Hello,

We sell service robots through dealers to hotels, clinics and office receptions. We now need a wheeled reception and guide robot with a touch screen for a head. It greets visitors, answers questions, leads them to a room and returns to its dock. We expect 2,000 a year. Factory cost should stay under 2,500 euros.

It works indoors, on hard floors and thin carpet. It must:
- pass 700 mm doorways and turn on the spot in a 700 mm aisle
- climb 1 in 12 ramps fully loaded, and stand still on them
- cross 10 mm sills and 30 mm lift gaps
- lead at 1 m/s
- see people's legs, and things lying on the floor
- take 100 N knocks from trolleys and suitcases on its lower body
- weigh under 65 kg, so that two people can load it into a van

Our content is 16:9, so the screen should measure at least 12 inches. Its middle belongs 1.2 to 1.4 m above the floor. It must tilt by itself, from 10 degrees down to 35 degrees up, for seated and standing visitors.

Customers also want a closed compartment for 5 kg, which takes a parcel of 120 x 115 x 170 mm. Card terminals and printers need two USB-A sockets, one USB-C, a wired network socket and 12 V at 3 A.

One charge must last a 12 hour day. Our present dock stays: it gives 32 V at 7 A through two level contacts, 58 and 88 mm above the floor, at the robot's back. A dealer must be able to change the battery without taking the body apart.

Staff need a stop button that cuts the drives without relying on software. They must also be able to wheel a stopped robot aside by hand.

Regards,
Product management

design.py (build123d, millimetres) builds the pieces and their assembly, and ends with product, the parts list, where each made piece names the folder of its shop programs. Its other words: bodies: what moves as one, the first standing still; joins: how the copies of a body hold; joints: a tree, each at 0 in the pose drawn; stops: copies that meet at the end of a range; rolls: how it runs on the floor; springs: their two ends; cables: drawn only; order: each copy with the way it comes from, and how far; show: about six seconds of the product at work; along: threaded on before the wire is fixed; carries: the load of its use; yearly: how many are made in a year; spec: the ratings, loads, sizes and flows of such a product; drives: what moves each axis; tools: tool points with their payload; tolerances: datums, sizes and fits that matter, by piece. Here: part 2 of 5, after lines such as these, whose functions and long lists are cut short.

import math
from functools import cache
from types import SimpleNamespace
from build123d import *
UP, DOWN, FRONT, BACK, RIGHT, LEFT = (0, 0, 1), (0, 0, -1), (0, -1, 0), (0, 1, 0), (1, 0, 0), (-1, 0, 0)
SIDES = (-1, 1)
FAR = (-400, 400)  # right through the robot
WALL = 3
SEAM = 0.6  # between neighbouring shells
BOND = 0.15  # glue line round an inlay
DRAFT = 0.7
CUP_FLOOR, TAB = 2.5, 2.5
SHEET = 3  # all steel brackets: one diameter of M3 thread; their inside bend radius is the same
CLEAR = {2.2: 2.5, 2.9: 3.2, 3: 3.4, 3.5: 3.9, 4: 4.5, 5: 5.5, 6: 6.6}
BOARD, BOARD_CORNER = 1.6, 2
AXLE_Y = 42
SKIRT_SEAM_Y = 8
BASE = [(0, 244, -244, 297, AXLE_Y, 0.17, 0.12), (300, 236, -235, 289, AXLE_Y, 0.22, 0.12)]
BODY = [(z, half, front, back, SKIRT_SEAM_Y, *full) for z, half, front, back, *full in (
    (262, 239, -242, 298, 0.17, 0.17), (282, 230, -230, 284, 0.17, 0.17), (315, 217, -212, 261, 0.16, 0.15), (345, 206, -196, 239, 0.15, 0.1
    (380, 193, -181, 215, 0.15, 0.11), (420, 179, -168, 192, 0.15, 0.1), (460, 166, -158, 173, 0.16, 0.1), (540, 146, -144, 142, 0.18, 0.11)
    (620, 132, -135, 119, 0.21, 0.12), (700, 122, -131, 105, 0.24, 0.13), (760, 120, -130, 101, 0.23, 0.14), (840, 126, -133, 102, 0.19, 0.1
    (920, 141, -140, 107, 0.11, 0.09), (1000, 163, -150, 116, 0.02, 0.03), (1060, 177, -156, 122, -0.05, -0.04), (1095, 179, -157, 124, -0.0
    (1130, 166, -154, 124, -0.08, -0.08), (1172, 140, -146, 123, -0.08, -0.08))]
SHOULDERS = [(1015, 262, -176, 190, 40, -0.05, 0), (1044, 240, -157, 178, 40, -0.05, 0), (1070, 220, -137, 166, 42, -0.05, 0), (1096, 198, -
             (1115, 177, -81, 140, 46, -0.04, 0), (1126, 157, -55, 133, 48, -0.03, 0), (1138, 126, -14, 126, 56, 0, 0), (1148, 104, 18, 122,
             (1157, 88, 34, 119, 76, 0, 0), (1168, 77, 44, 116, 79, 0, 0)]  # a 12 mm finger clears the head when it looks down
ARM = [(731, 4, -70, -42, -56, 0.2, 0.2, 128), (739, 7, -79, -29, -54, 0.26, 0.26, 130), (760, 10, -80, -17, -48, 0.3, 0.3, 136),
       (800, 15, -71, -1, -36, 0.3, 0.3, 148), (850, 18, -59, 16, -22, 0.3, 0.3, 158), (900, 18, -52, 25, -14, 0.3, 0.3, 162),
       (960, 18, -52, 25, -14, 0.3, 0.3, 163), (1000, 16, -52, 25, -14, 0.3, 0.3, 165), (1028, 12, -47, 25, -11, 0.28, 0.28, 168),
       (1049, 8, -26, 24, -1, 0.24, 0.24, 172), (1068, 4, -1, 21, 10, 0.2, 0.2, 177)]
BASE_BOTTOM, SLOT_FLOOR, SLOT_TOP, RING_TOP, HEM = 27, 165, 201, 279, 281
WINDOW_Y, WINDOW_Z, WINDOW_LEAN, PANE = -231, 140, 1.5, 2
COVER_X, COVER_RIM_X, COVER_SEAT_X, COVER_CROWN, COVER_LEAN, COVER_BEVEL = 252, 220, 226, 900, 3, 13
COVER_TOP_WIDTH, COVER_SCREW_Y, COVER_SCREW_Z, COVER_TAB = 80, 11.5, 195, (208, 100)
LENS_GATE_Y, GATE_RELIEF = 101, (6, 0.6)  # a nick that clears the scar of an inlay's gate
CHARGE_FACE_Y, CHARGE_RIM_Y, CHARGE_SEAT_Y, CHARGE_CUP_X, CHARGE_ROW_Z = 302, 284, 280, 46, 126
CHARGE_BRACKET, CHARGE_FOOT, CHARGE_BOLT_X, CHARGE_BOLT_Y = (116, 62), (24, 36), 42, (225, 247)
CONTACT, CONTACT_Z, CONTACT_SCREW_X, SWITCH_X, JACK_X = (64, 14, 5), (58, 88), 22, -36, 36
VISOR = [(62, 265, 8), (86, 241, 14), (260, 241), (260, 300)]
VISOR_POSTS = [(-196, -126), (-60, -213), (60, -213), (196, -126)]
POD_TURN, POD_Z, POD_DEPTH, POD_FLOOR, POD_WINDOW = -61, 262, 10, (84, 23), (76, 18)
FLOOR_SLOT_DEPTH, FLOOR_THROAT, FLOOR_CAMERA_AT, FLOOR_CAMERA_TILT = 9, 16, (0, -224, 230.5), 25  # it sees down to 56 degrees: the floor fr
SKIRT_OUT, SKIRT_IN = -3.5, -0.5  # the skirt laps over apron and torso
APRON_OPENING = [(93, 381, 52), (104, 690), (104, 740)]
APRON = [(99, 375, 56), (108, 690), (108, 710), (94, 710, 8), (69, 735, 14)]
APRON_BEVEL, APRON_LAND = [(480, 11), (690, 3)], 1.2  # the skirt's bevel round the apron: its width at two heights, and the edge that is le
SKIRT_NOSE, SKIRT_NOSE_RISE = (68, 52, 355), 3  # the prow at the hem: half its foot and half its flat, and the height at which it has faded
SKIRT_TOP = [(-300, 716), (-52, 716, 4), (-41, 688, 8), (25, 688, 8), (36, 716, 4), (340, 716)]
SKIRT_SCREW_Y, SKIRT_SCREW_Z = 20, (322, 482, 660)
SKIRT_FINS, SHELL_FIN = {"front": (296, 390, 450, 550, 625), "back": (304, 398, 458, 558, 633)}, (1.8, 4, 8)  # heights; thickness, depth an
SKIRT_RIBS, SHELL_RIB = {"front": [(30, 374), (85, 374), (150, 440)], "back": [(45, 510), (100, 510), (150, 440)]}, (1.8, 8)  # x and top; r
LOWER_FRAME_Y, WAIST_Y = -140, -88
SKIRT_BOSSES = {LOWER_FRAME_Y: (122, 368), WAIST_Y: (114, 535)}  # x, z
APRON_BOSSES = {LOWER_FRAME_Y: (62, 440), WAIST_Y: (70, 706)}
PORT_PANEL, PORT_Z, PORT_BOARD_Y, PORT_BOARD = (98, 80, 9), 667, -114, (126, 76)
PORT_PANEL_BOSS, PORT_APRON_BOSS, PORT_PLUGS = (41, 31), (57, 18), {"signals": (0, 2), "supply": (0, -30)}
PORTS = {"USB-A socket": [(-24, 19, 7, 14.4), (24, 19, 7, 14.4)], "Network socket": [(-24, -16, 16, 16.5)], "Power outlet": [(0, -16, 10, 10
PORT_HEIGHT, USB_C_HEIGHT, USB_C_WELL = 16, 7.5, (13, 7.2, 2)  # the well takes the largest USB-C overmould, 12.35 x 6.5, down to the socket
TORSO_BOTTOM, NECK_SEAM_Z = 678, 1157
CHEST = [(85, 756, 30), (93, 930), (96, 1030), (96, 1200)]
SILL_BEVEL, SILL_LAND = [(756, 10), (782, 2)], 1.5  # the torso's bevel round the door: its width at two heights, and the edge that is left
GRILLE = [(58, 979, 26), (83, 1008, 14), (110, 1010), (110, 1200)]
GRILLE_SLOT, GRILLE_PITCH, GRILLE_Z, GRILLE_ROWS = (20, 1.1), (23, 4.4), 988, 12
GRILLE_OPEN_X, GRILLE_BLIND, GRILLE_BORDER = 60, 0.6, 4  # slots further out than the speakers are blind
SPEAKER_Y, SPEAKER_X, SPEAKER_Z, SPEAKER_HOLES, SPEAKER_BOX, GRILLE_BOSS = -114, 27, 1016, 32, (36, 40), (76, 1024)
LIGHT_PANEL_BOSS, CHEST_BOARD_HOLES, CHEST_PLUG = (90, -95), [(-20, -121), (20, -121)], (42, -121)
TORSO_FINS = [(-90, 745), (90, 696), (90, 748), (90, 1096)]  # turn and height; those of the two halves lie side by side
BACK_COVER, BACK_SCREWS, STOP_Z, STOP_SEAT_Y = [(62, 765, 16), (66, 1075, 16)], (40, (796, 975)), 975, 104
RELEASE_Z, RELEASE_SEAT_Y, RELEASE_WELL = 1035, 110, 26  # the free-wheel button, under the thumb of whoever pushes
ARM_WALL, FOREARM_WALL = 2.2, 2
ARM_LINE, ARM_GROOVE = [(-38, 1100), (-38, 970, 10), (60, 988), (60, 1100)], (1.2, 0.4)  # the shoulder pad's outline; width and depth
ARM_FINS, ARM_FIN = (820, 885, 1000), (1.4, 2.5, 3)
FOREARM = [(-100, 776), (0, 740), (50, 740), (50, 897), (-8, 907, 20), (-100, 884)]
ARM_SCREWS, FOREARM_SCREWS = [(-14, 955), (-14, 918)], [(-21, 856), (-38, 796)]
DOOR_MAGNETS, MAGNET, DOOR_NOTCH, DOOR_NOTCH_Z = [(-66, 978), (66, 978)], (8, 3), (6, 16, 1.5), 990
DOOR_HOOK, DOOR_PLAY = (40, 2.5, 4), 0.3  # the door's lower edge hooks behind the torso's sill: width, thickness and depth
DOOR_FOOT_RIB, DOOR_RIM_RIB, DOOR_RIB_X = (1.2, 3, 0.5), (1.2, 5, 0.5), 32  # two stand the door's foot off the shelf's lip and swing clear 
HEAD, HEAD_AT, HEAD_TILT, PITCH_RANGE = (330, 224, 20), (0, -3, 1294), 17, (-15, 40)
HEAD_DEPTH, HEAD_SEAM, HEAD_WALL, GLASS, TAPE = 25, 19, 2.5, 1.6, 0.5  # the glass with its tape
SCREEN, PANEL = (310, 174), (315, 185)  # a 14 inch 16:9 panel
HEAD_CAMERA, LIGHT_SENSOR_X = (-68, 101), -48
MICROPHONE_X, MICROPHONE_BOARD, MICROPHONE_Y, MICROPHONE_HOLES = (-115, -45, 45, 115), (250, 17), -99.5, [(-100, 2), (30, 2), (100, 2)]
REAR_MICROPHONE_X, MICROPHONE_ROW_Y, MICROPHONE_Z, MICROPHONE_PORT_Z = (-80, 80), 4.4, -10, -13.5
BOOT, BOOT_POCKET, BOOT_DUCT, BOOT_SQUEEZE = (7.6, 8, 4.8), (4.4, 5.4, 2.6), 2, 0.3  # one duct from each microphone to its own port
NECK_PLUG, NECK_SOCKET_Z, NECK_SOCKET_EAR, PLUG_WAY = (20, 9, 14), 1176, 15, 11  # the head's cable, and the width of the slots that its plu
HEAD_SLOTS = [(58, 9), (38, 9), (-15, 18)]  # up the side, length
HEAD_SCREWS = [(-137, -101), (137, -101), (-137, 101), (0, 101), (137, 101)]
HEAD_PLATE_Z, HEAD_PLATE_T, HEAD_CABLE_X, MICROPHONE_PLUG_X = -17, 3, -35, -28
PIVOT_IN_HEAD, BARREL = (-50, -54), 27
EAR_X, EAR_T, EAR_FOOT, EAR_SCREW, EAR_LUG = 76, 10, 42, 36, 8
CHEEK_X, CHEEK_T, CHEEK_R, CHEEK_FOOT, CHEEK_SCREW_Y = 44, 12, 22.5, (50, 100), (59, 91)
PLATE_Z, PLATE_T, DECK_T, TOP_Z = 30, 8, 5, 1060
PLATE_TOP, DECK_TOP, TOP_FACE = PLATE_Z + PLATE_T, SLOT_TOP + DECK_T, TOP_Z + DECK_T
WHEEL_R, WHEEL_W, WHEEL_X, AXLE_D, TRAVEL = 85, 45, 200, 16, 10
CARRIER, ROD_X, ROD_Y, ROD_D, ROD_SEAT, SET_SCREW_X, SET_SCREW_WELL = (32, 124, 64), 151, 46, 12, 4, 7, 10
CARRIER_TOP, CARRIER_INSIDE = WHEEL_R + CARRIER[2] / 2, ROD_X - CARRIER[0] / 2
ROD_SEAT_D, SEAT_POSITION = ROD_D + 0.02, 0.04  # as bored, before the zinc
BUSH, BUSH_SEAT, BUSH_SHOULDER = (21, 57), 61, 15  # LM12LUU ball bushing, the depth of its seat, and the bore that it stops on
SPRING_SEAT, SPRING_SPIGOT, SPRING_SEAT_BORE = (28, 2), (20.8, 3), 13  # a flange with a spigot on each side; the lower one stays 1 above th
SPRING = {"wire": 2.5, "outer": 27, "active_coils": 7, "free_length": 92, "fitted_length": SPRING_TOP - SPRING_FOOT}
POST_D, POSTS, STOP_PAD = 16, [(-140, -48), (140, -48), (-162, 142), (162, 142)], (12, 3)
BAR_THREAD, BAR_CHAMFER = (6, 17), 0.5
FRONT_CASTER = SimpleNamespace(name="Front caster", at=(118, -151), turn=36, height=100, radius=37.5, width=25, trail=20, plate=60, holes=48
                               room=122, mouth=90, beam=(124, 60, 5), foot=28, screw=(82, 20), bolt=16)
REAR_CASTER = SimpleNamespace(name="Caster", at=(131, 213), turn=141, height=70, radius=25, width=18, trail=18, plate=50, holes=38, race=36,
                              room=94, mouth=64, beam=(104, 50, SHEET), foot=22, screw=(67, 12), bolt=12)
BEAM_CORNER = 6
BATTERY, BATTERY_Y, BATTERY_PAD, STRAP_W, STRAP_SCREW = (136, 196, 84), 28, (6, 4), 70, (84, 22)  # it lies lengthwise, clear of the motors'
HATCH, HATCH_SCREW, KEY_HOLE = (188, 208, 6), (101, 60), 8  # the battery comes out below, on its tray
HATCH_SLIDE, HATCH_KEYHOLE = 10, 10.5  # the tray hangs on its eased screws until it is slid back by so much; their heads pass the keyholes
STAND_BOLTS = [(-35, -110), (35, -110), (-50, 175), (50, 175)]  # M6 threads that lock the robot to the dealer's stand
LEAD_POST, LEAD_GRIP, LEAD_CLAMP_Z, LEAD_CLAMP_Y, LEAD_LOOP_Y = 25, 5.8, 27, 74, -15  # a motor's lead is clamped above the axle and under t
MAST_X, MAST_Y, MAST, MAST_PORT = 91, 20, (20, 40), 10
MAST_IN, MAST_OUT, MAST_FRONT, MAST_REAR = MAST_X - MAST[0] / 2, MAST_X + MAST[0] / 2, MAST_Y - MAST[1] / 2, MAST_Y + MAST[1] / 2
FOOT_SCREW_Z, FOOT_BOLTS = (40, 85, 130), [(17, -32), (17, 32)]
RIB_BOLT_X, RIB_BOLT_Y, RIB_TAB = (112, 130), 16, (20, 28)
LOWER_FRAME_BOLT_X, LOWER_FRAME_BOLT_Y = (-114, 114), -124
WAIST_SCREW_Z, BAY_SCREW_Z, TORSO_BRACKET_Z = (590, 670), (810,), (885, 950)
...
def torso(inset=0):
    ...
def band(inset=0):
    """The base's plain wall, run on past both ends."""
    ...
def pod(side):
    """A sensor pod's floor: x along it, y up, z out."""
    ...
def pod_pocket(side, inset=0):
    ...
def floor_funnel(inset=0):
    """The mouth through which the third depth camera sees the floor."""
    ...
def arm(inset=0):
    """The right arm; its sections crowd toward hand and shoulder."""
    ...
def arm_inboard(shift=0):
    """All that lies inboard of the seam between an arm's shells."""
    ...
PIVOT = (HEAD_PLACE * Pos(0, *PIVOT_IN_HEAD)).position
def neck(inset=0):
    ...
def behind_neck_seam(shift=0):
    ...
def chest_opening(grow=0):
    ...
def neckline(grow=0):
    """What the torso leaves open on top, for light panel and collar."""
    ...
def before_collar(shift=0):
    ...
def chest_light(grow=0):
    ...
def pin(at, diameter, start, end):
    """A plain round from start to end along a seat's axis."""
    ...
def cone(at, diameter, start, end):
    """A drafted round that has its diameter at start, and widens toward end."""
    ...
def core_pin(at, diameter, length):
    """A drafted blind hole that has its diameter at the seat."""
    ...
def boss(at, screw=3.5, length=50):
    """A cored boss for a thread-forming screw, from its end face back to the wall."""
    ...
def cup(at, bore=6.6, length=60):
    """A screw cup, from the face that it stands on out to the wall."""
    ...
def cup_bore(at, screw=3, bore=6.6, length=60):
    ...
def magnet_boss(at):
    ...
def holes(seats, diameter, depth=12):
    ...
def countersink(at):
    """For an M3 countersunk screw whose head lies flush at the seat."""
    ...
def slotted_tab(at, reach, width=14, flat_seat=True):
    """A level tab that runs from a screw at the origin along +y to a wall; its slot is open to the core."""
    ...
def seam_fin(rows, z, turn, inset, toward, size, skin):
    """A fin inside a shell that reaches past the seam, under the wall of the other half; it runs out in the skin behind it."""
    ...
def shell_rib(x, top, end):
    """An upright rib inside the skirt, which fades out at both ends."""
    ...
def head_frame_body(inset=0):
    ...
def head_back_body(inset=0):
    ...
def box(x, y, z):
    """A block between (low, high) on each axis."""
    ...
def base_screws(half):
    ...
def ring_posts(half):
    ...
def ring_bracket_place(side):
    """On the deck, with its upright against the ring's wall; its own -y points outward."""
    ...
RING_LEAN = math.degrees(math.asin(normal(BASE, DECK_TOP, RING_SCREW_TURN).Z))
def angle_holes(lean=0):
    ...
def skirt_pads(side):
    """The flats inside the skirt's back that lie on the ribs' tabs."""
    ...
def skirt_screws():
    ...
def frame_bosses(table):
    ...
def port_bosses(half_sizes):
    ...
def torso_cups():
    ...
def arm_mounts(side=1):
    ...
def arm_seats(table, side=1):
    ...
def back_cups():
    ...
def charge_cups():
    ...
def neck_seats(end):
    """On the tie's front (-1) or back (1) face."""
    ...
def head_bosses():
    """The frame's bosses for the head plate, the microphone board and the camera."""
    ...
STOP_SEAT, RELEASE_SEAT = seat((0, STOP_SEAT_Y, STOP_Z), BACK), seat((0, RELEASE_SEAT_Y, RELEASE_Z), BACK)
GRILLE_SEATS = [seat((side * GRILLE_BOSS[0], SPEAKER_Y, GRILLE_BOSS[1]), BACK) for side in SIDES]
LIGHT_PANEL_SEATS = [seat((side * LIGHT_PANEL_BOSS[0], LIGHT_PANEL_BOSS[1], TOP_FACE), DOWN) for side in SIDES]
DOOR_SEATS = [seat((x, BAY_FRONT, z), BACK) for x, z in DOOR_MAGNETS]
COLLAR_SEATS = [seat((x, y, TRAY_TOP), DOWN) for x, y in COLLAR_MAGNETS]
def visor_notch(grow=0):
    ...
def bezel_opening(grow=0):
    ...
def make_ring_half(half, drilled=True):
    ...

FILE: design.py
def make_ring_rear():
    return make_ring_half("rear")


def make_sensor_visor():
    with BuildPart() as visor:
        add(band())
        add(visor_notch(-SEAM), mode=Mode.INTERSECT)
        split(bisect_by=Plane(Location((0, -235, RING_TOP - 0.1), (DRAFT, 0, 0))), keep=Keep.BOTTOM)
        add([pod_pocket(side) for side in SIDES], mode=Mode.SUBTRACT)
        tabs = [slotted_tab(Location((x, y, RING_TOP - WALL), (0, 0, 180)), 36, 12, False) for x, y in VISOR_POSTS]
        add(band(WALL) - [*(pod_pocket(side, 2.5) for side in SIDES), *tabs], mode=Mode.SUBTRACT)
        for side in SIDES:
            add(Solid.extrude(pod(side).offset(1) * outline(oblong(*POD_WINDOW, POD_WINDOW[1] / 2 - 1)), (0, 6, 0)), mode=Mode.SUBTRACT)
        with BuildSketch(facing(-220)):  # louvres in the bridge between the pods
            with Locations((0, VISOR[0][1] + 7)):
                with GridLocations(0, 4.4, 1, 2):
                    SlotOverall(96, 1.4)
        extrude(amount=30, mode=Mode.SUBTRACT)
    return visor.part


def make_floor_bezel():
    with BuildPart() as bezel:
        add(bezel_opening() - band(WALL))
        add(floor_funnel(1.9))
        add(band(), mode=Mode.INTERSECT)
        add(floor_funnel(), mode=Mode.SUBTRACT)
    return bezel.part


# ---------------------------------------------------------------- skirt, apron and torso

def bevel(opening, widths, land, face):
    """Cuts a bevel round the foot and sides of an opening in the front: from its land, out through the face. Both lie so far under the body's skin."""
    (low, wide), (high, narrow) = widths
    side = Wire(outline(both(opening)).edges().sort_by(Axis.Y)[:-1])
    hand = math.copysign(1, (side @ 1).X)

    def rim(share, inset, y=None):
        points = []
        for k in range(61):
            at, out = side @ (k / 60), (side % (k / 60)).cross(Vector(0, 0, hand))
            width = wide + (narrow - wide) * min(max((at.Y - low) / (high - low), 0), 1)
            x, z, _ = at + out * (share * width - 0.5)
            points.append(Vector(x, skin_y(BODY, x, z, inset, -1) if y is None else y, z))
        return Wire([Edge.make_spline(points, parameters=list(range(61))), Edge.make_line(points[-1], points[0])])

    return Solid.make_loft([rim(-0.1, 0, -50), rim(-0.1, land + 0.25), rim(1.4, face - 0.7), rim(1.4, 0, -300)], ruled=True)


def skirt_nose(inset):
    """The prow on the skin at this inset; its edges run out under that skin."""
    (foot, flat, top), sections = SKIRT_NOSE, []
    for z in range(HEM - 8, top + 30, 16):
        rise = SKIRT_NOSE_RISE * (top - z) / (top - HEM)
        point = lambda x, proud: Vector(x, skin_y(BODY, x, z, inset - proud, -1), z)
        ridge, under = [point(flat * k / 2, rise) for k in range(-2, 3)], [point(side * (2 * foot - flat), -SKIRT_NOSE_RISE) for side in (1, -1)]
        corners = [ridge[-1], *under, ridge[0]]
        sections.append(Wire([Edge.make_spline(ridge), *(Edge.make_line(a, b) for a, b in zip(corners, corners[1:]))]))
    return Solid.make_loft(sections)


def make_skirt_half(half, drilled=True):
    front = half == "front"
    end = -1 if front else 1
    with BuildPart() as skirt:
        add(body(SKIRT_OUT) + skirt_nose(SKIRT_OUT) if front else body(SKIRT_OUT))
        with BuildSketch(flank(0)):
            add(outline([(SKIRT_TOP[0][0], HEM), *SKIRT_TOP, (SKIRT_TOP[-1][0], HEM)]))
            with Locations((SKIRT_SEAM_Y + (-SEAM if front else SEAM) / 2, 0)):
                Rectangle(400, 800, align=(Align.MIN if front else Align.MAX, Align.MIN), mode=Mode.SUBTRACT)
        extrude(amount=FAR[1], both=True, mode=Mode.INTERSECT)
        if front:
            with BuildSketch(facing(0)):
                add(outline(both(APRON_OPENING)))
            extrude(amount=300, mode=Mode.SUBTRACT)
            room, inside = body(SKIRT_IN) + skirt_nose(SKIRT_IN), [boss(at) for at in frame_bosses(SKIRT_BOSSES)]
        else:
            with BuildSketch(facing(60)):  # air outlet behind the computer
                with Locations((0, COMPUTER_Z)):
                    with GridLocations(44, 9, 2, 7):
                        SlotOverall(36, 3)
            extrude(amount=-200, mode=Mode.SUBTRACT)
            room, inside = body(SKIRT_IN), [at * box((-11, 11), (-40, 40), (0, 12)) for side in SIDES for at in skirt_pads(side)]
        add(room - (inside + [shell_rib(side * x, top, end) for side in SIDES for x, top in SKIRT_RIBS[half]]), mode=Mode.SUBTRACT)
        add([seam_fin(BODY, z, turn, SKIRT_IN, (0, -end, 0), SHELL_FIN, body(SKIRT_OUT + 1)) for z in SKIRT_FINS[half] for turn in (0, 180)])
        if front:
            add(bevel([*APRON_OPENING[:2], (APRON_OPENING[1][0], SKIRT_TOP[0][1] + 6)], APRON_BEVEL, SKIRT_IN - APRON_LAND, SKIRT_OUT), mode=Mode.SUBTRACT)
        if drilled and not front:
            patches = [at * box((-7, 7), (-7, 7), (-10, 10)) for at in skirt_screws()]
            countersunk = [(skirt.part & patch) - countersink(at) for patch, at in zip(patches, skirt_screws())]
            add(patches, mode=Mode.SUBTRACT)
            add(countersunk)
    return skirt.part


def make_skirt_front():
    return make_skirt_half("front")


def make_skirt_back(drilled=True):
    return make_skirt_half("back", drilled)


def port_opening(grow=0):
    return prism(facing(-90), outline(oblong(*PORT_PANEL, (0, PORT_Z)), grow), 100)


def make_apron():
    with BuildPart() as apron:
        add(body())
        with BuildSketch(facing(-20)):
            add(outline(both(APRON)))
        extrude(amount=300, mode=Mode.INTERSECT)
        add(apron_panel())
        add(port_opening(), mode=Mode.SUBTRACT)
        bosses = [boss(at) for at in frame_bosses(APRON_BOSSES)] + [boss(at, 2.9) for at in port_bosses(PORT_APRON_BOSS)]
        add(body(WALL) + apron_panel(WALL) - bosses, mode=Mode.SUBTRACT)
    return apron.part


def make_port_panel():
    with BuildPart() as panel:
        add(body())
        add(port_opening(-SEAM), mode=Mode.INTERSECT)
        well, floor = oblong(*USB_C_WELL, (PORTS["USB-C socket"][0][0], PORT_Z + PORTS["USB-C socket"][0][1])), facing(PORT_BOARD_Y - USB_C_HEIGHT + 1)
        add(body(WALL) - [*(boss(at, 2.9) for at in port_bosses(PORT_PANEL_BOSS)), pan(floor, well, [(0, 1.7), (20, 2)])], mode=Mode.SUBTRACT)
        add(pan(floor, well, [(-1, 0.2), (15, 0)]), mode=Mode.SUBTRACT)
        with BuildSketch(facing(PORT_BOARD_Y)):
            add([outline(oblong(w, h, 0.6, (x, PORT_Z + z)), 0.4) for name, mouths in PORTS.items() for x, z, w, h in mouths if name != "USB-C socket"])
        extrude(amount=40, mode=Mode.SUBTRACT)
    return panel.part


def back_opening(grow=0):
    return prism(facing(60), outline(both(BACK_COVER), grow), -120)


def apron_opening(grow=0):
    return prism(facing(-20), outline(both(APRON), SEAM + grow), 200)


def arm_cups():
    return [at * Rot(180, 0, 0) * Pos(0, 0, -CUP_FLOOR) for at in arm_mounts()]


@cache
def make_torso_half(side):
    """Either half, drawn as the right one."""
    with BuildPart() as shell:
        add(torso())
        add(box((SEAM / 2, 300), FAR, (TORSO_BOTTOM, NECK_SEAM_Z - SEAM / 2)), mode=Mode.INTERSECT)
        add(torso(WALL) - ([cup(at) for at in torso_cups()] + [cup(at, 8.4) for at in arm_cups()]), mode=Mode.SUBTRACT)
        for opening in (chest_opening(), neckline(), apron_opening(), back_opening()):
            add(opening, mode=Mode.SUBTRACT)
        add(bevel(CHEST[:3], SILL_BEVEL, WALL - SILL_LAND, 0), mode=Mode.SUBTRACT)
        add([cup_bore(at) for at in torso_cups()] + [cup_bore(at, 3.5, 8.4) for at in arm_cups()], mode=Mode.SUBTRACT)
        add([seam_fin(BODY, z + 3 * side, turn, WALL, LEFT, SHELL_FIN, body(1)) for turn, z in TORSO_FINS])
    return shell.part


def make_torso_right():
    return make_torso_half(1)


def mirrored(piece):
    with BuildPart() as other:
        add(piece)
        mirror(about=Plane.YZ, mode=Mode.REPLACE)
    return other.part


def make_torso_left():
    return mirrored(make_torso_half(-1))


def grille_field(grow=0):
    return prism(facing(-90), outline(both(GRILLE), grow), 150)


SILL_Z = CHEST[0][1]
HOOK_FACE = skin_y(BODY, DOOR_HOOK[0] / 2, SILL_Z, WALL, -1) + DOOR_PLAY


def door_rib(size, x, y, z):
    """From its end at y, forward into the door."""
    return pan(facing(y), oblong(*size, (x, z + size[1] / 2)), [(0, 0), (40, 40 * math.tan(math.radians(DRAFT)))])


def make_chest_door():
    (width, thickness, depth), ledge = DOOR_HOOK, SILL_Z + SEAM
    ribs = [door_rib(size, side * DOOR_RIB_X, y, z) for side in SIDES for size, y, z in ((DOOR_FOOT_RIB, BAY_FRONT, ledge + 1), (DOOR_RIM_RIB, BAY_TRAY[1][1], BAY_FLOOR + BAY_TRAY_RIM + 1))]
    with BuildPart() as door:
        add(body())
        add(chest_opening(-SEAM) - grille_field(SEAM / 2), mode=Mode.INTERSECT)
        add(body(WALL) - ([magnet_boss(at) for at in DOOR_SEATS] + ribs), mode=Mode.SUBTRACT)
        with BuildSketch(flank(0)):
            add(outline([(HOOK_FACE - 2, ledge), (HOOK_FACE, ledge), (HOOK_FACE, SILL_Z - depth + 1.5), (HOOK_FACE + 0.5, SILL_Z - depth), (HOOK_FACE + thickness, SILL_Z - depth),
                         (HOOK_FACE + thickness, ledge + 2, 1.5), (HOOK_FACE - 2, ledge + 2.1)]))
        extrude(amount=width / 2, both=True)
        with BuildSketch(facing(-90)):  # fingernail notches
            with Locations([(side * (CHEST[2][0] - 1), DOOR_NOTCH_Z) for side in SIDES]):
                RectangleRounded(*DOOR_NOTCH)
        extrude(amount=60, mode=Mode.SUBTRACT)
    return door.part


def grille_slots(through):
    """Staggered rows right across the field, cut short at its border."""
    field, slots = outline(both(GRILLE), -GRILLE_BORDER) & outline(both(CHEST), -GRILLE_BORDER), []
    for row in range(GRILLE_ROWS):
        z = GRILLE_Z + row * GRILLE_PITCH[1]
        reach = (field & Edge.make_line((0, z), (FAR[1], z))).edge().length
        for x in ((k + row % 2 / 2) * GRILLE_PITCH[0] for k in range(-4, 5)):
            start, end = max(x - GRILLE_SLOT[0] / 2, -reach), min(x + GRILLE_SLOT[0] / 2, reach)
            if end - start > GRILLE_BORDER and (abs(x) < GRILLE_OPEN_X) == through:
                root = facing(skin_y(BODY, max(-start, end), z, WALL + 1, -1))
                slots.append(pan(root, oblong(end - start, GRILLE_SLOT[1], 0, ((start + end) / 2, z)), [(0, 0), (24, 24 * math.tan(math.radians(DRAFT)))]))
    return slots


def make_speaker_grille():
    with BuildPart() as grille:
        add(body())
        add(chest_opening(-SEAM) & grille_field(-SEAM / 2), mode=Mode.INTERSECT)
        add(shoulders(WALL + SEAM).fuse(box(FAR, FAR, (900, SHOULDERS[0][0]))), mode=Mode.INTERSECT)
        add(body(WALL) - [boss(at) for at in GRILLE_SEATS], mode=Mode.SUBTRACT)
        add(grille_slots(through=True), mode=Mode.SUBTRACT)
        add(Compound(grille_slots(through=False)) - body(GRILLE_BLIND), mode=Mode.SUBTRACT)
    return grille.part


def make_light_panel():
    with BuildPart() as panel:
        add(shoulders())
        add(neckline(-SEAM) & before_collar(-SEAM / 2), mode=Mode.INTERSECT)
        add(shoulders(WALL) - [boss(at) for at in LIGHT_PANEL_SEATS], mode=Mode.SUBTRACT)
        add(body(), mode=Mode.INTERSECT)
        add(chest_light(), mode=Mode.SUBTRACT)
        with BuildSketch(level(TOP_FACE)):
            with Locations((0, chest_light().bounding_box().min.Y)):
                Rectangle(GATE_RELIEF[0], 2 * GATE_RELIEF[1])
        extrude(amount=-30, mode=Mode.SUBTRACT)
    return panel.part


def make_chest_lens():
    with BuildPart() as lens:
        add(shoulders())
        add(chest_light(-BOND), mode=Mode.INTERSECT)
        add(shoulders(WALL), mode=Mode.SUBTRACT)
    return lens.part


def make_collar():
    with BuildPart() as collar:
        add(shoulders())
        add((neckline(-SEAM) - before_collar(SEAM / 2)) & box(FAR, FAR, (1000, NECK_SEAM_Z - SEAM / 2)), mode=Mode.INTERSECT)
        add(shoulders(WALL) - [magnet_boss(at) for at in COLLAR_SEATS], mode=Mode.SUBTRACT)
    return collar.part


def make_back_cover():
    with BuildPart() as cover:
        add(body())
        add(back_opening(-SEAM), mode=Mode.INTERSECT)
        add(body(WALL) - [*(cup(at) for at in back_cups()), cup(STOP_SEAT, 45), cup(RELEASE_SEAT, RELEASE_WELL + 1)], mode=Mode.SUBTRACT)
        add([*(cup_bore(at) for at in back_cups()), cone(STOP_SEAT, 44, CUP_FLOOR, 30) + pin(STOP_SEAT, 22.4, -1, 4)], mode=Mode.SUBTRACT)
        add(cone(RELEASE_SEAT, RELEASE_WELL, CUP_FLOOR, 30) + pin(RELEASE_SEAT, 19.3, -1, 4), mode=Mode.SUBTRACT)
        with BuildSketch(facing(60)):
            with Locations((0, sum(BACK_SCREWS[1]) / 2)):
                with GridLocations(0, 10, 1, 8):
                    SlotOverall(64, 3)
        extrude(amount=-100, mode=Mode.SUBTRACT)
    return cover.part


# ---------------------------------------------------------------- arms

@cache
def make_arm_outer_right():
    with BuildPart() as shell:
        add(arm())
        add(arm_inboard(0.15), mode=Mode.SUBTRACT)
        add(arm(ARM_WALL), mode=Mode.SUBTRACT)
        add([boss(at, 2.9) & arm(1) for at in arm_seats(ARM_SCREWS)])
        add([seam_fin(ARM, z, turn, ARM_WALL, LEFT, ARM_FIN, arm(1)) for z in ARM_FINS for turn in (-90, 90)])
        add(holes(arm_seats(FOREARM_SCREWS), 7, 30), mode=Mode.SUBTRACT)
        add(prism(flank(100), (outline(ARM_LINE) - outline(ARM_LINE, -ARM_GROOVE[0])).face(), 100) - arm(ARM_GROOVE[1]), mode=Mode.SUBTRACT)
    return shell.part


@cache
def make_arm_inner_right():
    seats = arm_seats(ARM_SCREWS + FOREARM_SCREWS)
    with BuildPart() as shell:
        add(arm())
        add([boss(at, length=27) for at in arm_mounts()])
        add(arm_inboard(-0.15), mode=Mode.INTERSECT)
        add(arm(ARM_WALL), mode=Mode.SUBTRACT)
        add([cup(at, 6.2) & arm(1) for at in seats])
        add([cup_bore(at, 2.9, 6.2, 30) for at in seats], mode=Mode.SUBTRACT)
    return shell.part


@cache
def make_forearm_cover_right():
    with BuildPart() as cover:
        add(arm(-FOREARM_WALL - 0.3))
        with BuildSketch(flank(100)):
            add(outline(FOREARM))
        extrude(amount=100, mode=Mode.INTERSECT)
        add(arm_inboard(0.15), mode=Mode.SUBTRACT)
        add(arm(-0.3), mode=Mode.SUBTRACT)
        add([boss(at, 2.9) & arm(-1.3) for at in arm_seats(FOREARM_SCREWS)])
    return cover.part


def make_arm_outer_left():
    return mirrored(make_arm_outer_right())


def make_arm_inner_left():
    return mirrored(make_arm_inner_right())


def make_forearm_cover_left():
    return mirrored(make_forearm_cover_right())


# ---------------------------------------------------------------- neck and head shells

def hub_notch(end):
    """Round the hubs, and open toward the other half of the neck."""
    return prism(flank(-100), outline(oblong(60, 20, 10, (PIVOT.Y - end * 20, PIVOT.Z))), 200) - box((-55, 55), FAR, (1100, 1300))

def make_neck_front():
    with BuildPart() as shell:
        add(neck())
        add(box(FAR, FAR, (1100, NECK_SEAM_Z + SEAM / 2)), mode=Mode.SUBTRACT)
        add(behind_neck_seam(-SEAM / 2), mode=Mode.SUBTRACT)
        add(neck(WALL), mode=Mode.SUBTRACT)
        add([boss(at) & neck(1) for at in neck_seats(-1)])
        add(hub_notch(-1), mode=Mode.SUBTRACT)
        with BuildSketch(facing(PIVOT.Y)):  # the head's cable swings in this slot
            with Locations((HEAD_CABLE_X, PIVOT.Z + 5)):
                SlotOverall(34, PLUG_WAY, rotation=90)
        extrude(amount=2 * BARREL, mode=Mode.SUBTRACT)
    return shell.part


def make_neck_back():
    with BuildPart() as shell:
        add(neck())
        add(neck(WALL) - [cup(at, 7.4) for at in neck_seats(1)], mode=Mode.SUBTRACT)
        add(behind_neck_seam(SEAM / 2), mode=Mode.INTERSECT)
        add([box(FAR, FAR, (1100, NECK_SEAM_Z + SEAM / 2)), *hub_notch(1).solids()], mode=Mode.SUBTRACT)
        add([cup_bore(at, 3.5, 7.4) for at in neck_seats(1)], mode=Mode.SUBTRACT)
    return shell.part


def microphone_ports():
    return [pin(seat((x, -HEAD[1] / 2, MICROPHONE_PORT_Z), FRONT), 3.5, -4, 60) for x in MICROPHONE_X]


def head_side_slots(side):
    return [prism(flank(side * (HEAD[0] / 2 - 4)), outline(oblong(length, 4, 1.9, (y, -11))), side * 60) for y, length in HEAD_SLOTS]


def head_eyes():
    """Openings for the camera and the light sensor."""
    return drilled((8, [HEAD_CAMERA]), (3, [(LIGHT_SENSOR_X, HEAD_CAMERA[1])]))


def make_screen_tape():
    with BuildPart() as tape:
        with BuildSketch():
            add(outline(oblong(*HEAD), -3.4))
            add([outline(oblong(*PANEL, 1), 0.5), outline(oblong(36, 9, 4, ((HEAD_CAMERA[0] + LIGHT_SENSOR_X) / 2, HEAD_CAMERA[1])))], mode=Mode.SUBTRACT)
        extrude(amount=TAPE)
    return tape.part


def make_head_frame():
    plate, microphones, camera = head_bosses()
    with BuildPart() as frame:
        add(head_frame_body())
        add(head_frame_body(HEAD_WALL) - ([boss(at, 2.9) for at in plate] + [boss(at, 2.2) for at in microphones + camera]), mode=Mode.SUBTRACT)
        with BuildSketch():  # rebate for the glass
            add(outline(oblong(*HEAD), -3))
        extrude(amount=-GLASS, mode=Mode.SUBTRACT)
        with BuildSketch():
            add([outline(oblong(*PANEL, 1), 0.5), *head_eyes()])
        extrude(amount=-GLASS - HEAD_WALL, mode=Mode.SUBTRACT)
        add(microphone_ports() + head_side_slots(-1) + head_side_slots(1), mode=Mode.SUBTRACT)
    return frame.part


def head_cups():
    return [seat((x, y, HEAD_PLATE_Z), DOWN) for x, y in HEAD_SCREWS]


def make_head_back():
    with BuildPart() as back:
        add(head_back_body())
        add(head_back_body(HEAD_WALL), mode=Mode.SUBTRACT)
        add([cup(at, 6.2, HEAD_DEPTH + HEAD_PLATE_Z - 1) for at in head_cups()])
        add([cup_bore(at, 2.9, 6.2) for at in head_cups()], mode=Mode.SUBTRACT)
        with BuildSketch(level(-HEAD_DEPTH)):
            with Locations((0, PIVOT_IN_HEAD[0])):
                with GridLocations(2 * EAR_X + EAR_T, 0, 2, 1):
                    RectangleRounded(EAR_T + 1.2, 2 * EAR_FOOT + 1.2, 0.6)
                with Locations((HEAD_CABLE_X, 0)):
                    RectangleRounded(PLUG_WAY, NECK_PLUG[0] + 2, 2)
            add(drilled((3, [(x, MICROPHONE_Y - MICROPHONE_ROW_Y) for x in REAR_MICROPHONE_X])))
            with Locations((0, 62)):
                with GridLocations(8, 0, 17, 1):
                    SlotOverall(30, 2, rotation=90)
        extrude(amount=HEAD_WALL, mode=Mode.SUBTRACT)
    return back.part


# A boot stands on the microphone board at z = 0, and its y points to the head's lower wall
BOOT_DUCT_Z, BOOT_EDGE = MICROPHONE_Z - BOARD - MICROPHONE_PORT_Z, MICROPHONE_BOARD[1] / 2 - MICROPHONE_ROW_Y
BOOT_REACH, BOOT_LENGTH = HEAD[1] / 2 - HEAD_WALL + MICROPHONE_Y - MICROPHONE_ROW_Y + BOOT_SQUEEZE, HEAD_DEPTH - HEAD_WALL + MICROPHONE_Z - BOARD + BOOT_SQUEEZE


def boot_pocket(grow=0):
    return pan(level(0), oblong(*BOOT_POCKET[:2], 0.5), [(-1, grow + 0.02), (BOOT_POCKET[2] + grow, grow - 0.06)])


def boot_duct(length):
    return pin(seat((0, 0, BOOT_DUCT_Z), BACK), BOOT_DUCT, BOOT_POCKET[1] / 2 - 0.5, length)


def make_microphone_boot():
    """It turns the sound from a port in the lower wall; its lip passes the board's edge."""
    width, length, height = BOOT
    corners = [(-width / 2, -length / 2, 1), (width / 2, -length / 2, 1), (width / 2, BOOT_REACH), (-width / 2, BOOT_REACH)]
    with BuildPart() as boot:
        add(pan(level(0), corners, [(0, 0), (height, -0.1)]))
        add(box((-width / 2, width / 2), (BOOT_EDGE + 0.1, BOOT_REACH), (-BOARD, 0)))
        add([boot_pocket(), boot_duct(BOOT_REACH + 1)], mode=Mode.SUBTRACT)
    return boot.part


def make_rear_microphone_boot():
    with BuildPart() as boot:
        add(pan(level(0), oblong(*BOOT[:2], 2), [(0, 0), (BOOT_LENGTH, -0.8)]))
        add([boot_pocket(), core_pin(ORIGIN * Rot(180, 0, 0), BOOT_DUCT + 0.2, BOOT_LENGTH + 1)], mode=Mode.SUBTRACT)
    return boot.part


# ---------------------------------------------------------------- chassis and mast: all

RODS = [(side * ROD_X, AXLE_Y + end * ROD_Y) for side in SIDES for end in SIDES]
STOP_POSTS = [(side * ROD_X, AXLE_Y) for side in SIDES]
CASTERS = (FRONT_CASTER, REAR_CASTER)
CARRIER_LEAD_SEATS = [Plane((side * CARRIER_INSIDE, AXLE_Y + CLIP_REACH, WHEEL_R + LEAD_CLAMP_Z), FRONT, (-side, 0, 0)).location for side in SIDES]
DECK_LEAD_SEATS = [Plane((x + side * CLIP_REACH, LEAD_CLAMP_Y, SLOT_TOP), (-side, 0, 0), DOWN).location for side, (x, _) in zip(SIDES, MOTOR_LEAD_HOLES)]
STRAP_BOLTS, HATCH_BOLTS = ([(x, BATTERY_Y + y) for x, y in square(*half_sizes)] for half_sizes in (STRAP_SCREW, HATCH_SCREW))
AXLE_SCREWS = [(x + end * SET_SCREW_X, y) for x, y in STOP_POSTS for end in SIDES]
MAST_PORTS = [(x, MAST_Y + y) for x, y in square(MAST_X, MAST_PORT)]
CHEEK_BOLTS = [(side * (CHEEK_X + CHEEK_T / 2), y) for side in SIDES for y in CHEEK_SCREW_Y]
TRAY_POSTS = [(x, TRAY_Y + y) for x, y in square(*TRAY_SCREW)]
COVER_PLACES = [Location((0, AXLE_Y, 0), (0, 0, turn)) for turn in (180, 0)]
BLOCK_PLACES = [place * Pos(COVER_SEAT_X - BLOCK[0] / 2, 0, COVER_SCREW_Z) for place in COVER_PLACES]
FOOT_PLACES = [Location((side * MAST_IN, MAST_Y, DECK_TOP), (0, 0, 90 + 90 * side)) for side in SIDES]
RING_BRACKET_PLACES = [ring_bracket_place(side) for side in SIDES]
POD_CAMERAS = [pod(side).location * Pos(0, 0, -3.2) for side in SIDES]
FLOOR_CAMERA = Location(FLOOR_CAMERA_AT, (90 + FLOOR_CAMERA_TILT, 0, 0))
POD_BRACKETS = [place * Location((0, DECK_TOP - POD_Z, -DEPTH_CAMERA[2]), (-90, 0, 0)) for place in POD_CAMERAS]
FLOOR_BACK = (FLOOR_CAMERA * Pos(0, 0, -DEPTH_CAMERA[2])).position
FLOOR_RISE = (FLOOR_BACK.Z - DECK_TOP) / math.cos(math.radians(FLOOR_CAMERA_TILT))
FLOOR_BRACKET = Pos(0, FLOOR_BACK.Y + FLOOR_RISE * math.sin(math.radians(FLOOR_CAMERA_TILT)), DECK_TOP)
CAMERA_FOOT = [(side * CAMERA_BOLT, 17) for side in SIDES]
BAY_BACK = BAY_FRONT + BAY_DEPTH
CLIPS = [Plane((x - way * CLIP_REACH, BAY_BACK + SHEET, TRUNK_CLIP_Z), (way, 0, 0), BACK).location for x, way in ((-TRUNK_X, -1), (TRUNK_X, 1), (RELEASE_LEAD_X, -1))]


def plan(places, points):
    """Where points on placed pieces lie, seen from above."""
    return [tuple((place * Pos(*point)).position)[:2] for place in places for point in points]


def shifted(points, x=0, y=0):
    return [(u + x, v + y) for u, v in points]


def beam_places(caster):
    return [Location((side * caster.at[0], caster.at[1], 0), (0, 0, side * caster.turn)) for side in SIDES]


def swivels(caster):
    return plan(beam_places(caster), [(0, 0)])


def beam_bolts(caster):
    return plan(beam_places(caster), square(*caster.screw))


def caster_bolts(caster):
    return square(caster.holes / 2, caster.holes / 2)


# What is screwed down on the bottom plate and on the deck
PLATE_BOLTS = {"Beam screw": beam_bolts(REAR_CASTER), "Fisheye bracket screw": FISHEYE_BOLTS, "Charge bracket screw": [(side * CHARGE_BOLT_X, y) for side in SIDES for y in CHARGE_BOLT_Y]}
DECK_BOLTS = {"Foot screw": plan(FOOT_PLACES, FOOT_BOLTS), "Rib screw": [(side * x, RIB_BOLT_Y) for side in SIDES for x in RIB_BOLT_X],
              "Apron frame screw": [(x, LOWER_FRAME_BOLT_Y) for x in LOWER_FRAME_BOLT_X], "Camera bracket screw": plan([*POD_BRACKETS, FLOOR_BRACKET], CAMERA_FOOT),
              "Ring bracket screw": plan(RING_BRACKET_PLACES, [(0, ANGLE_BOLT)]), "Driver screw": shifted(DRIVER_HOLES, 0, DRIVER_Y), "Charger screw": shifted(CHARGER_HOLES, *CHARGER_AT),
              "Resistor screw": shifted(RESISTOR_HOLES, *RESISTOR_AT)}
DECK_STANDOFFS = shifted(POWER_HOLES, 0, POWER_BOARD_Y) + shifted(CONTROL_HOLES, 0, AXLE_Y)
RING_STANDOFFS = plan(ring_posts("front") + ring_posts("rear"), [(0, 0)]) + VISOR_POSTS
LIDAR_BOLTS = shifted(square(LIDAR_HOLES, LIDAR_HOLES), 0, LIDAR_Y)


def drilled(*groups):
    """Holes in the sketch in hand: (diameter, points) for each size. Tapped holes have their thread's diameter."""
    return [Face(Wire.make_circle(diameter / 2, Plane((x, y, 0)))) for diameter, points in groups for x, y in points]


def make_bottom_plate(seats=True):
    with BuildPart() as plate:
        with BuildSketch():
            add(arcs(BASE, PLATE_Z, WALL + 2))
            for side in SIDES:  # room for the wheels and their covers
                add([outline(oblong(120, 164, 8, (side * (WHEEL_X + 32), AXLE_Y))), outline(oblong(60, 260, 4, (side * (COVER_RIM_X + 28), AXLE_Y)))], mode=Mode.SUBTRACT)
            add([outline(oblong(134, 60, 4, (0, CHARGE_SEAT_Y + 30))), outline(oblong(HATCH[0], HATCH[1] + HATCH_SLIDE, HATCH[2], (0, BATTERY_Y + HATCH_SLIDE / 2)))], mode=Mode.SUBTRACT)
            for caster in CASTERS:  # the casters swing out to the shell
                add([place * outline(oblong(caster.mouth, caster.room, 0, (0, -caster.room / 2))) for place in beam_places(caster)], mode=Mode.SUBTRACT)
                add(drilled((caster.room, swivels(caster))), mode=Mode.SUBTRACT)
            add(drilled((CLEAR[6], RODS + POSTS), (KEY_HOLE, AXLE_SCREWS), (5, HATCH_BOLTS), (6, STAND_BOLTS), (4, sum(PLATE_BOLTS.values(), beam_bolts(FRONT_CASTER))),
                        (3, plan(COVER_PLACES, [(COVER_TAB[0], end * COVER_TAB[1]) for end in SIDES]))), mode=Mode.SUBTRACT)
        extrude(amount=PLATE_T)
        if seats:  # bored in one set-up, so that the rods stand at the carriers' pitch
            add([counterbore(seat((x, y, PLATE_T), UP), ROD_SEAT_D, ROD_SEAT) for x, y in RODS], mode=Mode.SUBTRACT)
    return plate.part


def make_deck():
    with BuildPart() as deck:
        with BuildSketch():
            add(arcs(BASE, DECK_TOP, WALL + 1))
            add(drilled((CLEAR[6], RODS + POSTS + STOP_POSTS), (CLEAR[5], MAST_PORTS), (CLEAR[4], plan(BLOCK_PLACES, [(0, end * BLOCK_BOLT) for end in SIDES])),
                        (CLEAR[3.5], plan(base_screws("front") + base_screws("rear"), [(0, 0)])), (4, sum(DECK_BOLTS.values(), [])),
                        (3, DECK_STANDOFFS + RING_STANDOFFS + LIDAR_BOLTS + plan(DECK_LEAD_SEATS, [(0, 0)])), (GROMMET[1], CABLE_HOLES + MOTOR_LEAD_HOLES),
                        (LIDAR_D + 1, [(0, LIDAR_Y)])), mode=Mode.SUBTRACT)
        extrude(amount=DECK_T)
    return deck.part


def make_top_plate():
    (near, far, back), (x, y) = LAMP_NOTCH, CHEST_BOARD_HOLES[1]
    with BuildPart() as plate:
        with BuildSketch():
            add(outline(both([(x + 5, y - 5, 4), (x + 9, SPEAKER_Y, 3), (near, SPEAKER_Y, 3), (near + 12, back, 5), (far, back, 3), (far, -104, 3), (98, -104, 5), (104, -20, 20), (104, 56, 12), (62, 106, 10)])))
            add(drilled((CLEAR[5], MAST_PORTS + CHEEK_BOLTS), (CLEAR[3.5], plan(LIGHT_PANEL_SEATS, [(0, 0)])), (CLEAR[4], SPEAKER_BOLTS), (3, TRAY_POSTS + CHEST_BOARD_HOLES),
                        (GROMMET[1], [NECK_HOLE])), mode=Mode.SUBTRACT)
        extrude(amount=DECK_T)
    return plate.part


def make_bar(diameter, length, ends=2):
    """A round bar with a tapped hole in its top, or in both ends."""
    with BuildPart() as bar:
        Cylinder(diameter / 2, length, align=(Align.CENTER, Align.CENTER, Align.MIN))
        chamfer(bar.edges().filter_by(GeomType.CIRCLE), BAR_CHAMFER)
        for at in (seat((0, 0, length), UP), seat((0, 0, 0), DOWN))[:ends]:
            add(tapped(at, *BAR_THREAD), mode=Mode.SUBTRACT)
    return bar.part


PITCH = {3: 0.5, 4: 0.7, 5: 0.8, 6: 1}


def blind_hole(at, diameter, depth, core, floor):
    """A drilled core, tapped or reamed for part of its depth."""
    point = at * Solid.make_cone(core / 2, 0, 0.3 * core, Plane((0, 0, -floor), z_dir=DOWN))
    return pin(at, diameter, -depth, 1) + [pin(at, core, -floor, 0), point]


def tapped(at, thread, depth):
    """A blind thread, with its core drilled four pitches deeper."""
    return blind_hole(at, thread, depth, thread - PITCH[thread], depth + 4 * PITCH[thread])


def make_post():
    return make_bar(POST_D, SLOT_TOP - PLATE_TOP)


ROD_LENGTH, ROD_FIT = SLOT_TOP - PLATE_TOP + ROD_SEAT, 0.01  # ground shaft, g6


def make_guide_rod():
    return make_bar(ROD_D - ROD_FIT, ROD_LENGTH)


STOP_POST_FOOT = CARRIER_TOP + TRAVEL + STOP_PAD[1]


def make_stop_post():
    return make_bar(POST_D, SLOT_TOP - STOP_POST_FOOT, ends=1)


def make_wheel_carrier():
    """About the axle. Both faces have the thread for the lead's clamp, so that it fits either side."""
    with BuildPart() as carrier:
        Box(*CARRIER)
        add(pin(seat((0, 0, 0), RIGHT), AXLE_D, -CARRIER[0], CARRIER[0]), mode=Mode.SUBTRACT)
        chamfer(carrier.edges().filter_by(GeomType.CIRCLE), 0.4)
        with Locations((0, -ROD_Y), (0, ROD_Y)):
            Cylinder(BUSH_SHOULDER / 2, CARRIER[2], mode=Mode.SUBTRACT)
        add([counterbore(seat((0, end * ROD_Y, CARRIER[2] / 2), UP), BUSH[0], BUSH_SEAT) for end in SIDES], mode=Mode.SUBTRACT)
        add([pin(seat((side * SET_SCREW_X, 0, 0), DOWN), 6, 0, CARRIER[2]) for side in SIDES], mode=Mode.SUBTRACT)
        add(holes([seat((side * SET_SCREW_X, 0, -CARRIER[2] / 2), DOWN) for side in SIDES], CLEAR[6], SET_SCREW_WELL), mode=Mode.SUBTRACT)
        for side in SIDES:
            add(tapped(seat((side * CARRIER[0] / 2, CLIP_REACH, LEAD_CLAMP_Z), (side, 0, 0)), 3, STANDOFF_THREAD), mode=Mode.SUBTRACT)
    return carrier.part


def make_spring_seat():
    """One spigot centres the spring; the other stands in the carrier's bore, or against the deck."""
    flange, spigot, face, end = SPRING_SEAT[0] / 2, SPRING_SPIGOT[0] / 2, SPRING_SEAT[1] / 2, SPRING_SEAT[1] / 2 + SPRING_SPIGOT[1]
    half = [(flange, face), (spigot, face), (spigot, end - BAR_CHAMFER), (spigot - BAR_CHAMFER, end), (SPRING_SEAT_BORE / 2, end)]
    with BuildPart() as spring_seat:
        with BuildSketch(Plane.XZ):
            Polygon(*half, *((r, -z) for r, z in reversed(half)), align=None)
        revolve(axis=Axis.Z)
    return spring_seat.part


def make_spring():
    with BuildPart() as spring:
        with BuildSketch():
            Circle(SPRING["outer"] / 2)
            Circle(SPRING["outer"] / 2 - SPRING["wire"], mode=Mode.SUBTRACT)
        extrude(amount=SPRING["fitted_length"])
    return spring.part


def make_beam(caster):
    """A hat section that carries a caster over its hole in the bottom plate; it stands on z = 0."""
    (span, width, thickness), high = caster.beam, caster.height - PLATE_TOP
    inside, end = span / 2, span / 2 + caster.foot
    with BuildPart() as beam:
        with BuildSketch(facing(0)):
            add(bent([(-end, 0), (-inside, 0), (-inside, high), (inside, high), (inside, 0), (end, 0)], thickness))
        extrude(amount=width / 2, both=True)
        with BuildSketch():
            RectangleRounded(2 * end, width, BEAM_CORNER)
            add(drilled((CLEAR[4], square(*caster.screw) + caster_bolts(caster))), mode=Mode.SUBTRACT)
        extrude(amount=high + thickness, mode=Mode.INTERSECT)
    return beam.part


def make_front_caster_beam():
    return make_beam(FRONT_CASTER)


def make_caster_beam():
    return make_beam(REAR_CASTER)


def make_battery_tray():
    """A channel that shuts the hatch; its two tongues lie under the bottom plate."""
    half = BATTERY[1] / 2 + SHEET + 0.5
    with BuildPart() as tray:
        with BuildSketch(flank(0)):
            add(bent([(-half, 24), (-half, 0), (half, 0), (half, 24)]))
        extrude(amount=STRAP_SCREW[0] + 8, both=True)
        with BuildSketch():
            RectangleRounded(2 * HATCH_SCREW[0] + 20, 2 * (HATCH_SCREW[1] + HATCH_SLIDE) + 24, 6)
        extrude(amount=SHEET)
        with BuildSketch():
            add(drilled((3, square(*STRAP_SCREW)), (HATCH_KEYHOLE, shifted(square(*HATCH_SCREW), 0, -HATCH_SLIDE))))
        extrude(amount=SHEET, mode=Mode.SUBTRACT)
        add([prism(level(-1), outline(oblong(CLEAR[5], HATCH_SLIDE + CLEAR[5], CLEAR[5] / 2, (x, y - HATCH_SLIDE / 2))), SHEET + 2) for x, y in square(*HATCH_SCREW)], mode=Mode.SUBTRACT)
    return tray.part


def make_battery_strap():
    inside, high, end = BATTERY[0] / 2 + 0.5, BATTERY[2] + BATTERY_PAD[1], STRAP_SCREW[0] + 8
    with BuildPart() as strap:
        with BuildSketch(facing(0)):
            add(bent([(-end, 0), (-inside, 0), (-inside, high), (inside, high), (inside, 0), (end, 0)]))
        extrude(amount=STRAP_W / 2, both=True)
        add(holes([seat((x, y, 0), UP) for x, y in square(*STRAP_SCREW)], CLEAR[3]), mode=Mode.SUBTRACT)
    return strap.part


def make_battery_pad():
    with BuildPart() as pad:
        with BuildSketch():
            RectangleRounded(BATTERY[0] - 20, STRAP_W - 6, 4)
        extrude(amount=BATTERY_PAD[0])
    return pad.part


def angle(width, height, foot, lean=0):
    """An L on z = 0: its upright faces -y at y = 0 and leans back by lean; its foot runs to +y."""
    return prism(flank(-width / 2), bent([polar(height, 90 - lean), (0, 0), (foot, 0)]), width)


def make_ring_bracket():
    with BuildPart() as bracket:
        add(angle(*ANGLE, RING_LEAN))
        add(holes(angle_holes(RING_LEAN), 3, 4) + holes([seat((0, ANGLE_BOLT, 0), UP)], CLEAR[4], 4), mode=Mode.SUBTRACT)
    return bracket.part


def make_charge_bracket():
    """A channel behind the charge panel, whose cheeks take the dock's push to four screws."""
    half, front, low = CHARGE_BRACKET[0] / 2, CHARGE_SEAT_Y - CHARGE_BRACKET[1], PLATE_TOP + 2 * SHEET + 1
    with BuildPart() as bracket:
        with BuildSketch(level(low)):
            add(bent([(half, front), (half, CHARGE_SEAT_Y), (-half, CHARGE_SEAT_Y), (-half, front)]))
        extrude(amount=PLATE_TOP + ANGLE[1] - low)
        with BuildSketch(facing(front)):
            add(bent([(half - CHARGE_FOOT[0], PLATE_TOP), (half, PLATE_TOP), (half, low + 5)]))
            mirror(about=Plane.YZ)
        extrude(amount=-CHARGE_FOOT[1])
        with BuildSketch(facing(CHARGE_SEAT_Y)):  # room for the contacts' terminals
            with Locations((0, sum(CONTACT_Z) / 2 + 1)):
                RectangleRounded(CONTACT[0], CONTACT_Z[1] - CONTACT_Z[0] + 14, 6)
        extrude(amount=SHEET, mode=Mode.SUBTRACT)
        add(holes(charge_cups(), 3, 4) + holes([seat((x, y, PLATE_TOP), UP) for x, y in PLATE_BOLTS["Charge bracket screw"]], CLEAR[4], 4), mode=Mode.SUBTRACT)
    return bracket.part


def make_camera_bracket(rise, lean):
    width = 2 * CAMERA_BOLT + 16
    with BuildPart() as bracket:
        add(angle(width, rise + DEPTH_CAMERA[1] / 2, CAMERA_FOOT[0][1] + 8, lean))
        window = [(CAMERA_BOLT - 8, -30), (CAMERA_BOLT - 8, rise - 8), (CAMERA_PLUG_ROOM[0] / 2, rise - 8), (CAMERA_PLUG_ROOM[0] / 2, rise + CAMERA_SOCKET_Y + CAMERA_PLUG_ROOM[1] / 2, 2)]
        add(Rot(-lean, 0, 0) * prism(facing(60), outline(both(window)), 65), mode=Mode.SUBTRACT)  # its top clears the camera's plug
        add(holes([Rot(-lean, 0, 0) * seat((side * DEPTH_CAMERA_HOLES, 0, rise), BACK) for side in SIDES], CLEAR[3], 4), mode=Mode.SUBTRACT)
        add(holes([seat((x, y, 0), UP) for x, y in CAMERA_FOOT], CLEAR[4], 4), mode=Mode.SUBTRACT)
    return bracket.part


def make_pod_bracket():
    return make_camera_bracket(POD_Z - DECK_TOP, 0)


def make_floor_camera_bracket():
    return make_camera_bracket(FLOOR_RISE, -FLOOR_CAMERA_TILT)


def make_fisheye_bracket():
    rise, bolt = WINDOW_Z - PLATE_TOP, FISHEYE_BOLTS[0][1] - FISHEYE_Y
    with BuildPart() as bracket:
        add(angle(36, rise + 14, bolt + 8))
        add(holes([seat((side * CAMERA_HOLES, 0, rise), BACK) for side in SIDES], 3, 4) + holes([seat((0, 0, rise), BACK)], 8, 4), mode=Mode.SUBTRACT)
        add(holes([seat((x, bolt, 0), UP) for x, _ in FISHEYE_BOLTS], CLEAR[4], 4), mode=Mode.SUBTRACT)
    return bracket.part


def make_cover_block():
    with BuildPart() as block:
        Box(*BLOCK)
        add(holes([seat((0, end * COVER_SCREW_Y, 0), RIGHT) for end in SIDES], 3) + holes([seat((0, end * BLOCK_BOLT, 0), UP) for end in SIDES], 4), mode=Mode.SUBTRACT)
    return block.part


T_SLOT = [(-3.1, 0), (-3.1, 1.8), (-5.5, 1.8), (-5.5, 3.2), (-2.7, 6.1), (2.7, 6.1), (5.5, 3.2), (5.5, 1.8), (3.1, 1.8), (3.1, 0)]  # slot 6 of the 20 series
MAST_VOID = [(-8.2, -2.7), (-6.2, -2.7), (-2.7, -6.1), (2.7, -6.1), (6.2, -2.7), (8.2, -2.7), (8.2, 2.7), (6.2, 2.7), (2.7, 6.1), (-2.7, 6.1), (-6.2, 2.7), (-8.2, 2.7)]
MAST_LENGTH, MAST_THREAD = TOP_Z - DECK_TOP, 14
# Jig-drilled cross holes set the height of all that the mast carries: through its wide faces, and through its narrow ones
MAST_HOLES = {RIGHT: [*FOOT_SCREW_Z, *(z - DECK_TOP for z in WAIST_SCREW_Z + BAY_SCREW_Z + TORSO_BRACKET_Z)], BACK: [z - DECK_TOP for z in COMPUTER_SCREW_Z]}


def mast_section():
    x, y = MAST[0] / 2, MAST[1] / 2
    half = [(u, d - y) for u, d in T_SLOT] + [(x - 1, -y), (x, 1 - y)] + [(x - d, end * MAST_PORT + u) for end in SIDES for u, d in T_SLOT] + [(x, y - 1), (x - 1, y)]
    return half + [(-u, -v) for u, v in half]


def make_mast_upright():
    with BuildPart() as upright:
        with BuildSketch():
            Polygon(*mast_section(), align=None)
            Polygon(*MAST_VOID, align=None, mode=Mode.SUBTRACT)
            add(drilled((5 - PITCH[5], [(0, end * MAST_PORT) for end in SIDES])), mode=Mode.SUBTRACT)
        extrude(amount=MAST_LENGTH)
        add(holes([seat((0, end * MAST_PORT, z), UP) for end in SIDES for z in (0, MAST_LENGTH)], 5, MAST_THREAD), mode=Mode.SUBTRACT)
        add(holes([seat((0, 0, z), way) for way, levels in MAST_HOLES.items() for z in levels], CLEAR[4], MAST[1]), mode=Mode.SUBTRACT)
    return upright.part


def make_mast_foot():
    """A gusset: its back lies on the upright at x = 0, its foot runs to +x."""
    half, top = FOOT_BOLTS[1][1] + 10, FOOT_SCREW_Z[-1] + 12
    with BuildPart() as foot:
        with BuildSketch(facing(0)):
            add(bent([(0, top), (0, 0), (FOOT_BOLTS[0][0] + 8, 0)]))
        extrude(amount=half, both=True)
        with BuildSketch(flank(0)):
            add(outline(both([(half, -1), (half, 24), (20, top, 6)])))
            add(drilled((4, [(0, z) for z in FOOT_SCREW_Z])), mode=Mode.SUBTRACT)
        extrude(amount=40, mode=Mode.INTERSECT)
        add(holes([seat((x, y, 0), UP) for x, y in FOOT_BOLTS], CLEAR[4], 4), mode=Mode.SUBTRACT)
    return foot.part


@cache
def make_skirt_rib_right():
    pads, face = skirt_pads(1), MAST_FRONT - SHEET
    edge = [tuple((at * Pos(along, 0, -10)).position)[::2] for at in pads for along in (-14, 14)]
    edge = sorted(edge + [(spot(BODY, z, 0, 9).X, z) for z in ((a + b) / 2 for a, b in zip(SKIRT_SCREW_Z, SKIRT_SCREW_Z[1:]))], key=lambda corner: corner[1])
    with BuildPart() as rib:
        with BuildSketch(facing(MAST_FRONT)):
            add(outline([(MAST_IN + 2, DECK_TOP + 10, 3), (RIB_BOLT_X[1] + 12, DECK_TOP + 10, 3), (edge[0][0] - 14, RING_TOP + 8, 10), *edge, (MAST_IN + 2, edge[-1][1], 3)]))
            add(outline([(106, 290, 10), (172, 310, 10), (142, 420, 10), (106, 420, 10)]), mode=Mode.SUBTRACT)
            add(drilled((20, [SKIRT_BOSSES[WAIST_Y]]), (4, [(MAST_X, z) for z in COMPUTER_SCREW_Z])), mode=Mode.SUBTRACT)
        extrude(amount=SHEET)
        for at in pads:  # three tabs under the skirt's screws
            x, lean, z = at.z_axis.direction
            out, lean = Vector(x, 0, z).normalized(), lean / math.hypot(x, z)
            tip, root = (RIB_TAB[1] - SKIRT_SCREW_Y) * lean, (face - SKIRT_SCREW_Y) * lean
            plane = Plane(origin=(at.position.X, face, at.position.Z), x_dir=-out, z_dir=Vector(BACK).cross(out))
            add(prism(plane.offset(-RIB_TAB[0] / 2), bent([(tip, RIB_TAB[1] - face), (root, 0), (16, 0)]), RIB_TAB[0]))
        add(Pos(sum(RIB_BOLT_X) / 2, face, DECK_TOP) * angle(RIB_BOLT_X[1] - RIB_BOLT_X[0] + 16, 16, RIB_BOLT_Y + 8 - face))
        add(holes(pads, 3, 4) + holes([seat((x, RIB_BOLT_Y, DECK_TOP), UP) for x in RIB_BOLT_X], CLEAR[4], 4), mode=Mode.SUBTRACT)
    return rib.part


def make_skirt_rib_left():
    return mirrored(make_skirt_rib_right())


def make_apron_frame():
    (skirt_x, skirt_z), (apron_x, apron_z) = SKIRT_BOSSES[LOWER_FRAME_Y], APRON_BOSSES[LOWER_FRAME_Y]
    half = skirt_x + 9
    with BuildPart() as frame:
        add(Pos(0, LOWER_FRAME_Y, DECK_TOP) * angle(2 * half, apron_z + 10 - DECK_TOP, LOWER_FRAME_BOLT_Y + 8 - LOWER_FRAME_Y))
        with BuildSketch(facing(LOWER_FRAME_Y)):
            add(outline(both([(half, DECK_TOP - 1), (half, skirt_z + 8, 8), (apron_x + 8, apron_z + 10, 8)])))
            add(outline(both([(97, DECK_TOP - 10), (97, skirt_z - 8, 12), (48, apron_z - 22, 12)])), mode=Mode.SUBTRACT)
            add(drilled((CLEAR[3.5], [(side * x, z) for side in SIDES for x, z in ((skirt_x, skirt_z), (apron_x, apron_z))])), mode=Mode.SUBTRACT)
        extrude(amount=-40, mode=Mode.INTERSECT)
        add(holes([seat((x, LOWER_FRAME_BOLT_Y, DECK_TOP), UP) for x in LOWER_FRAME_BOLT_X], CLEAR[4], 4), mode=Mode.SUBTRACT)
    return frame.part
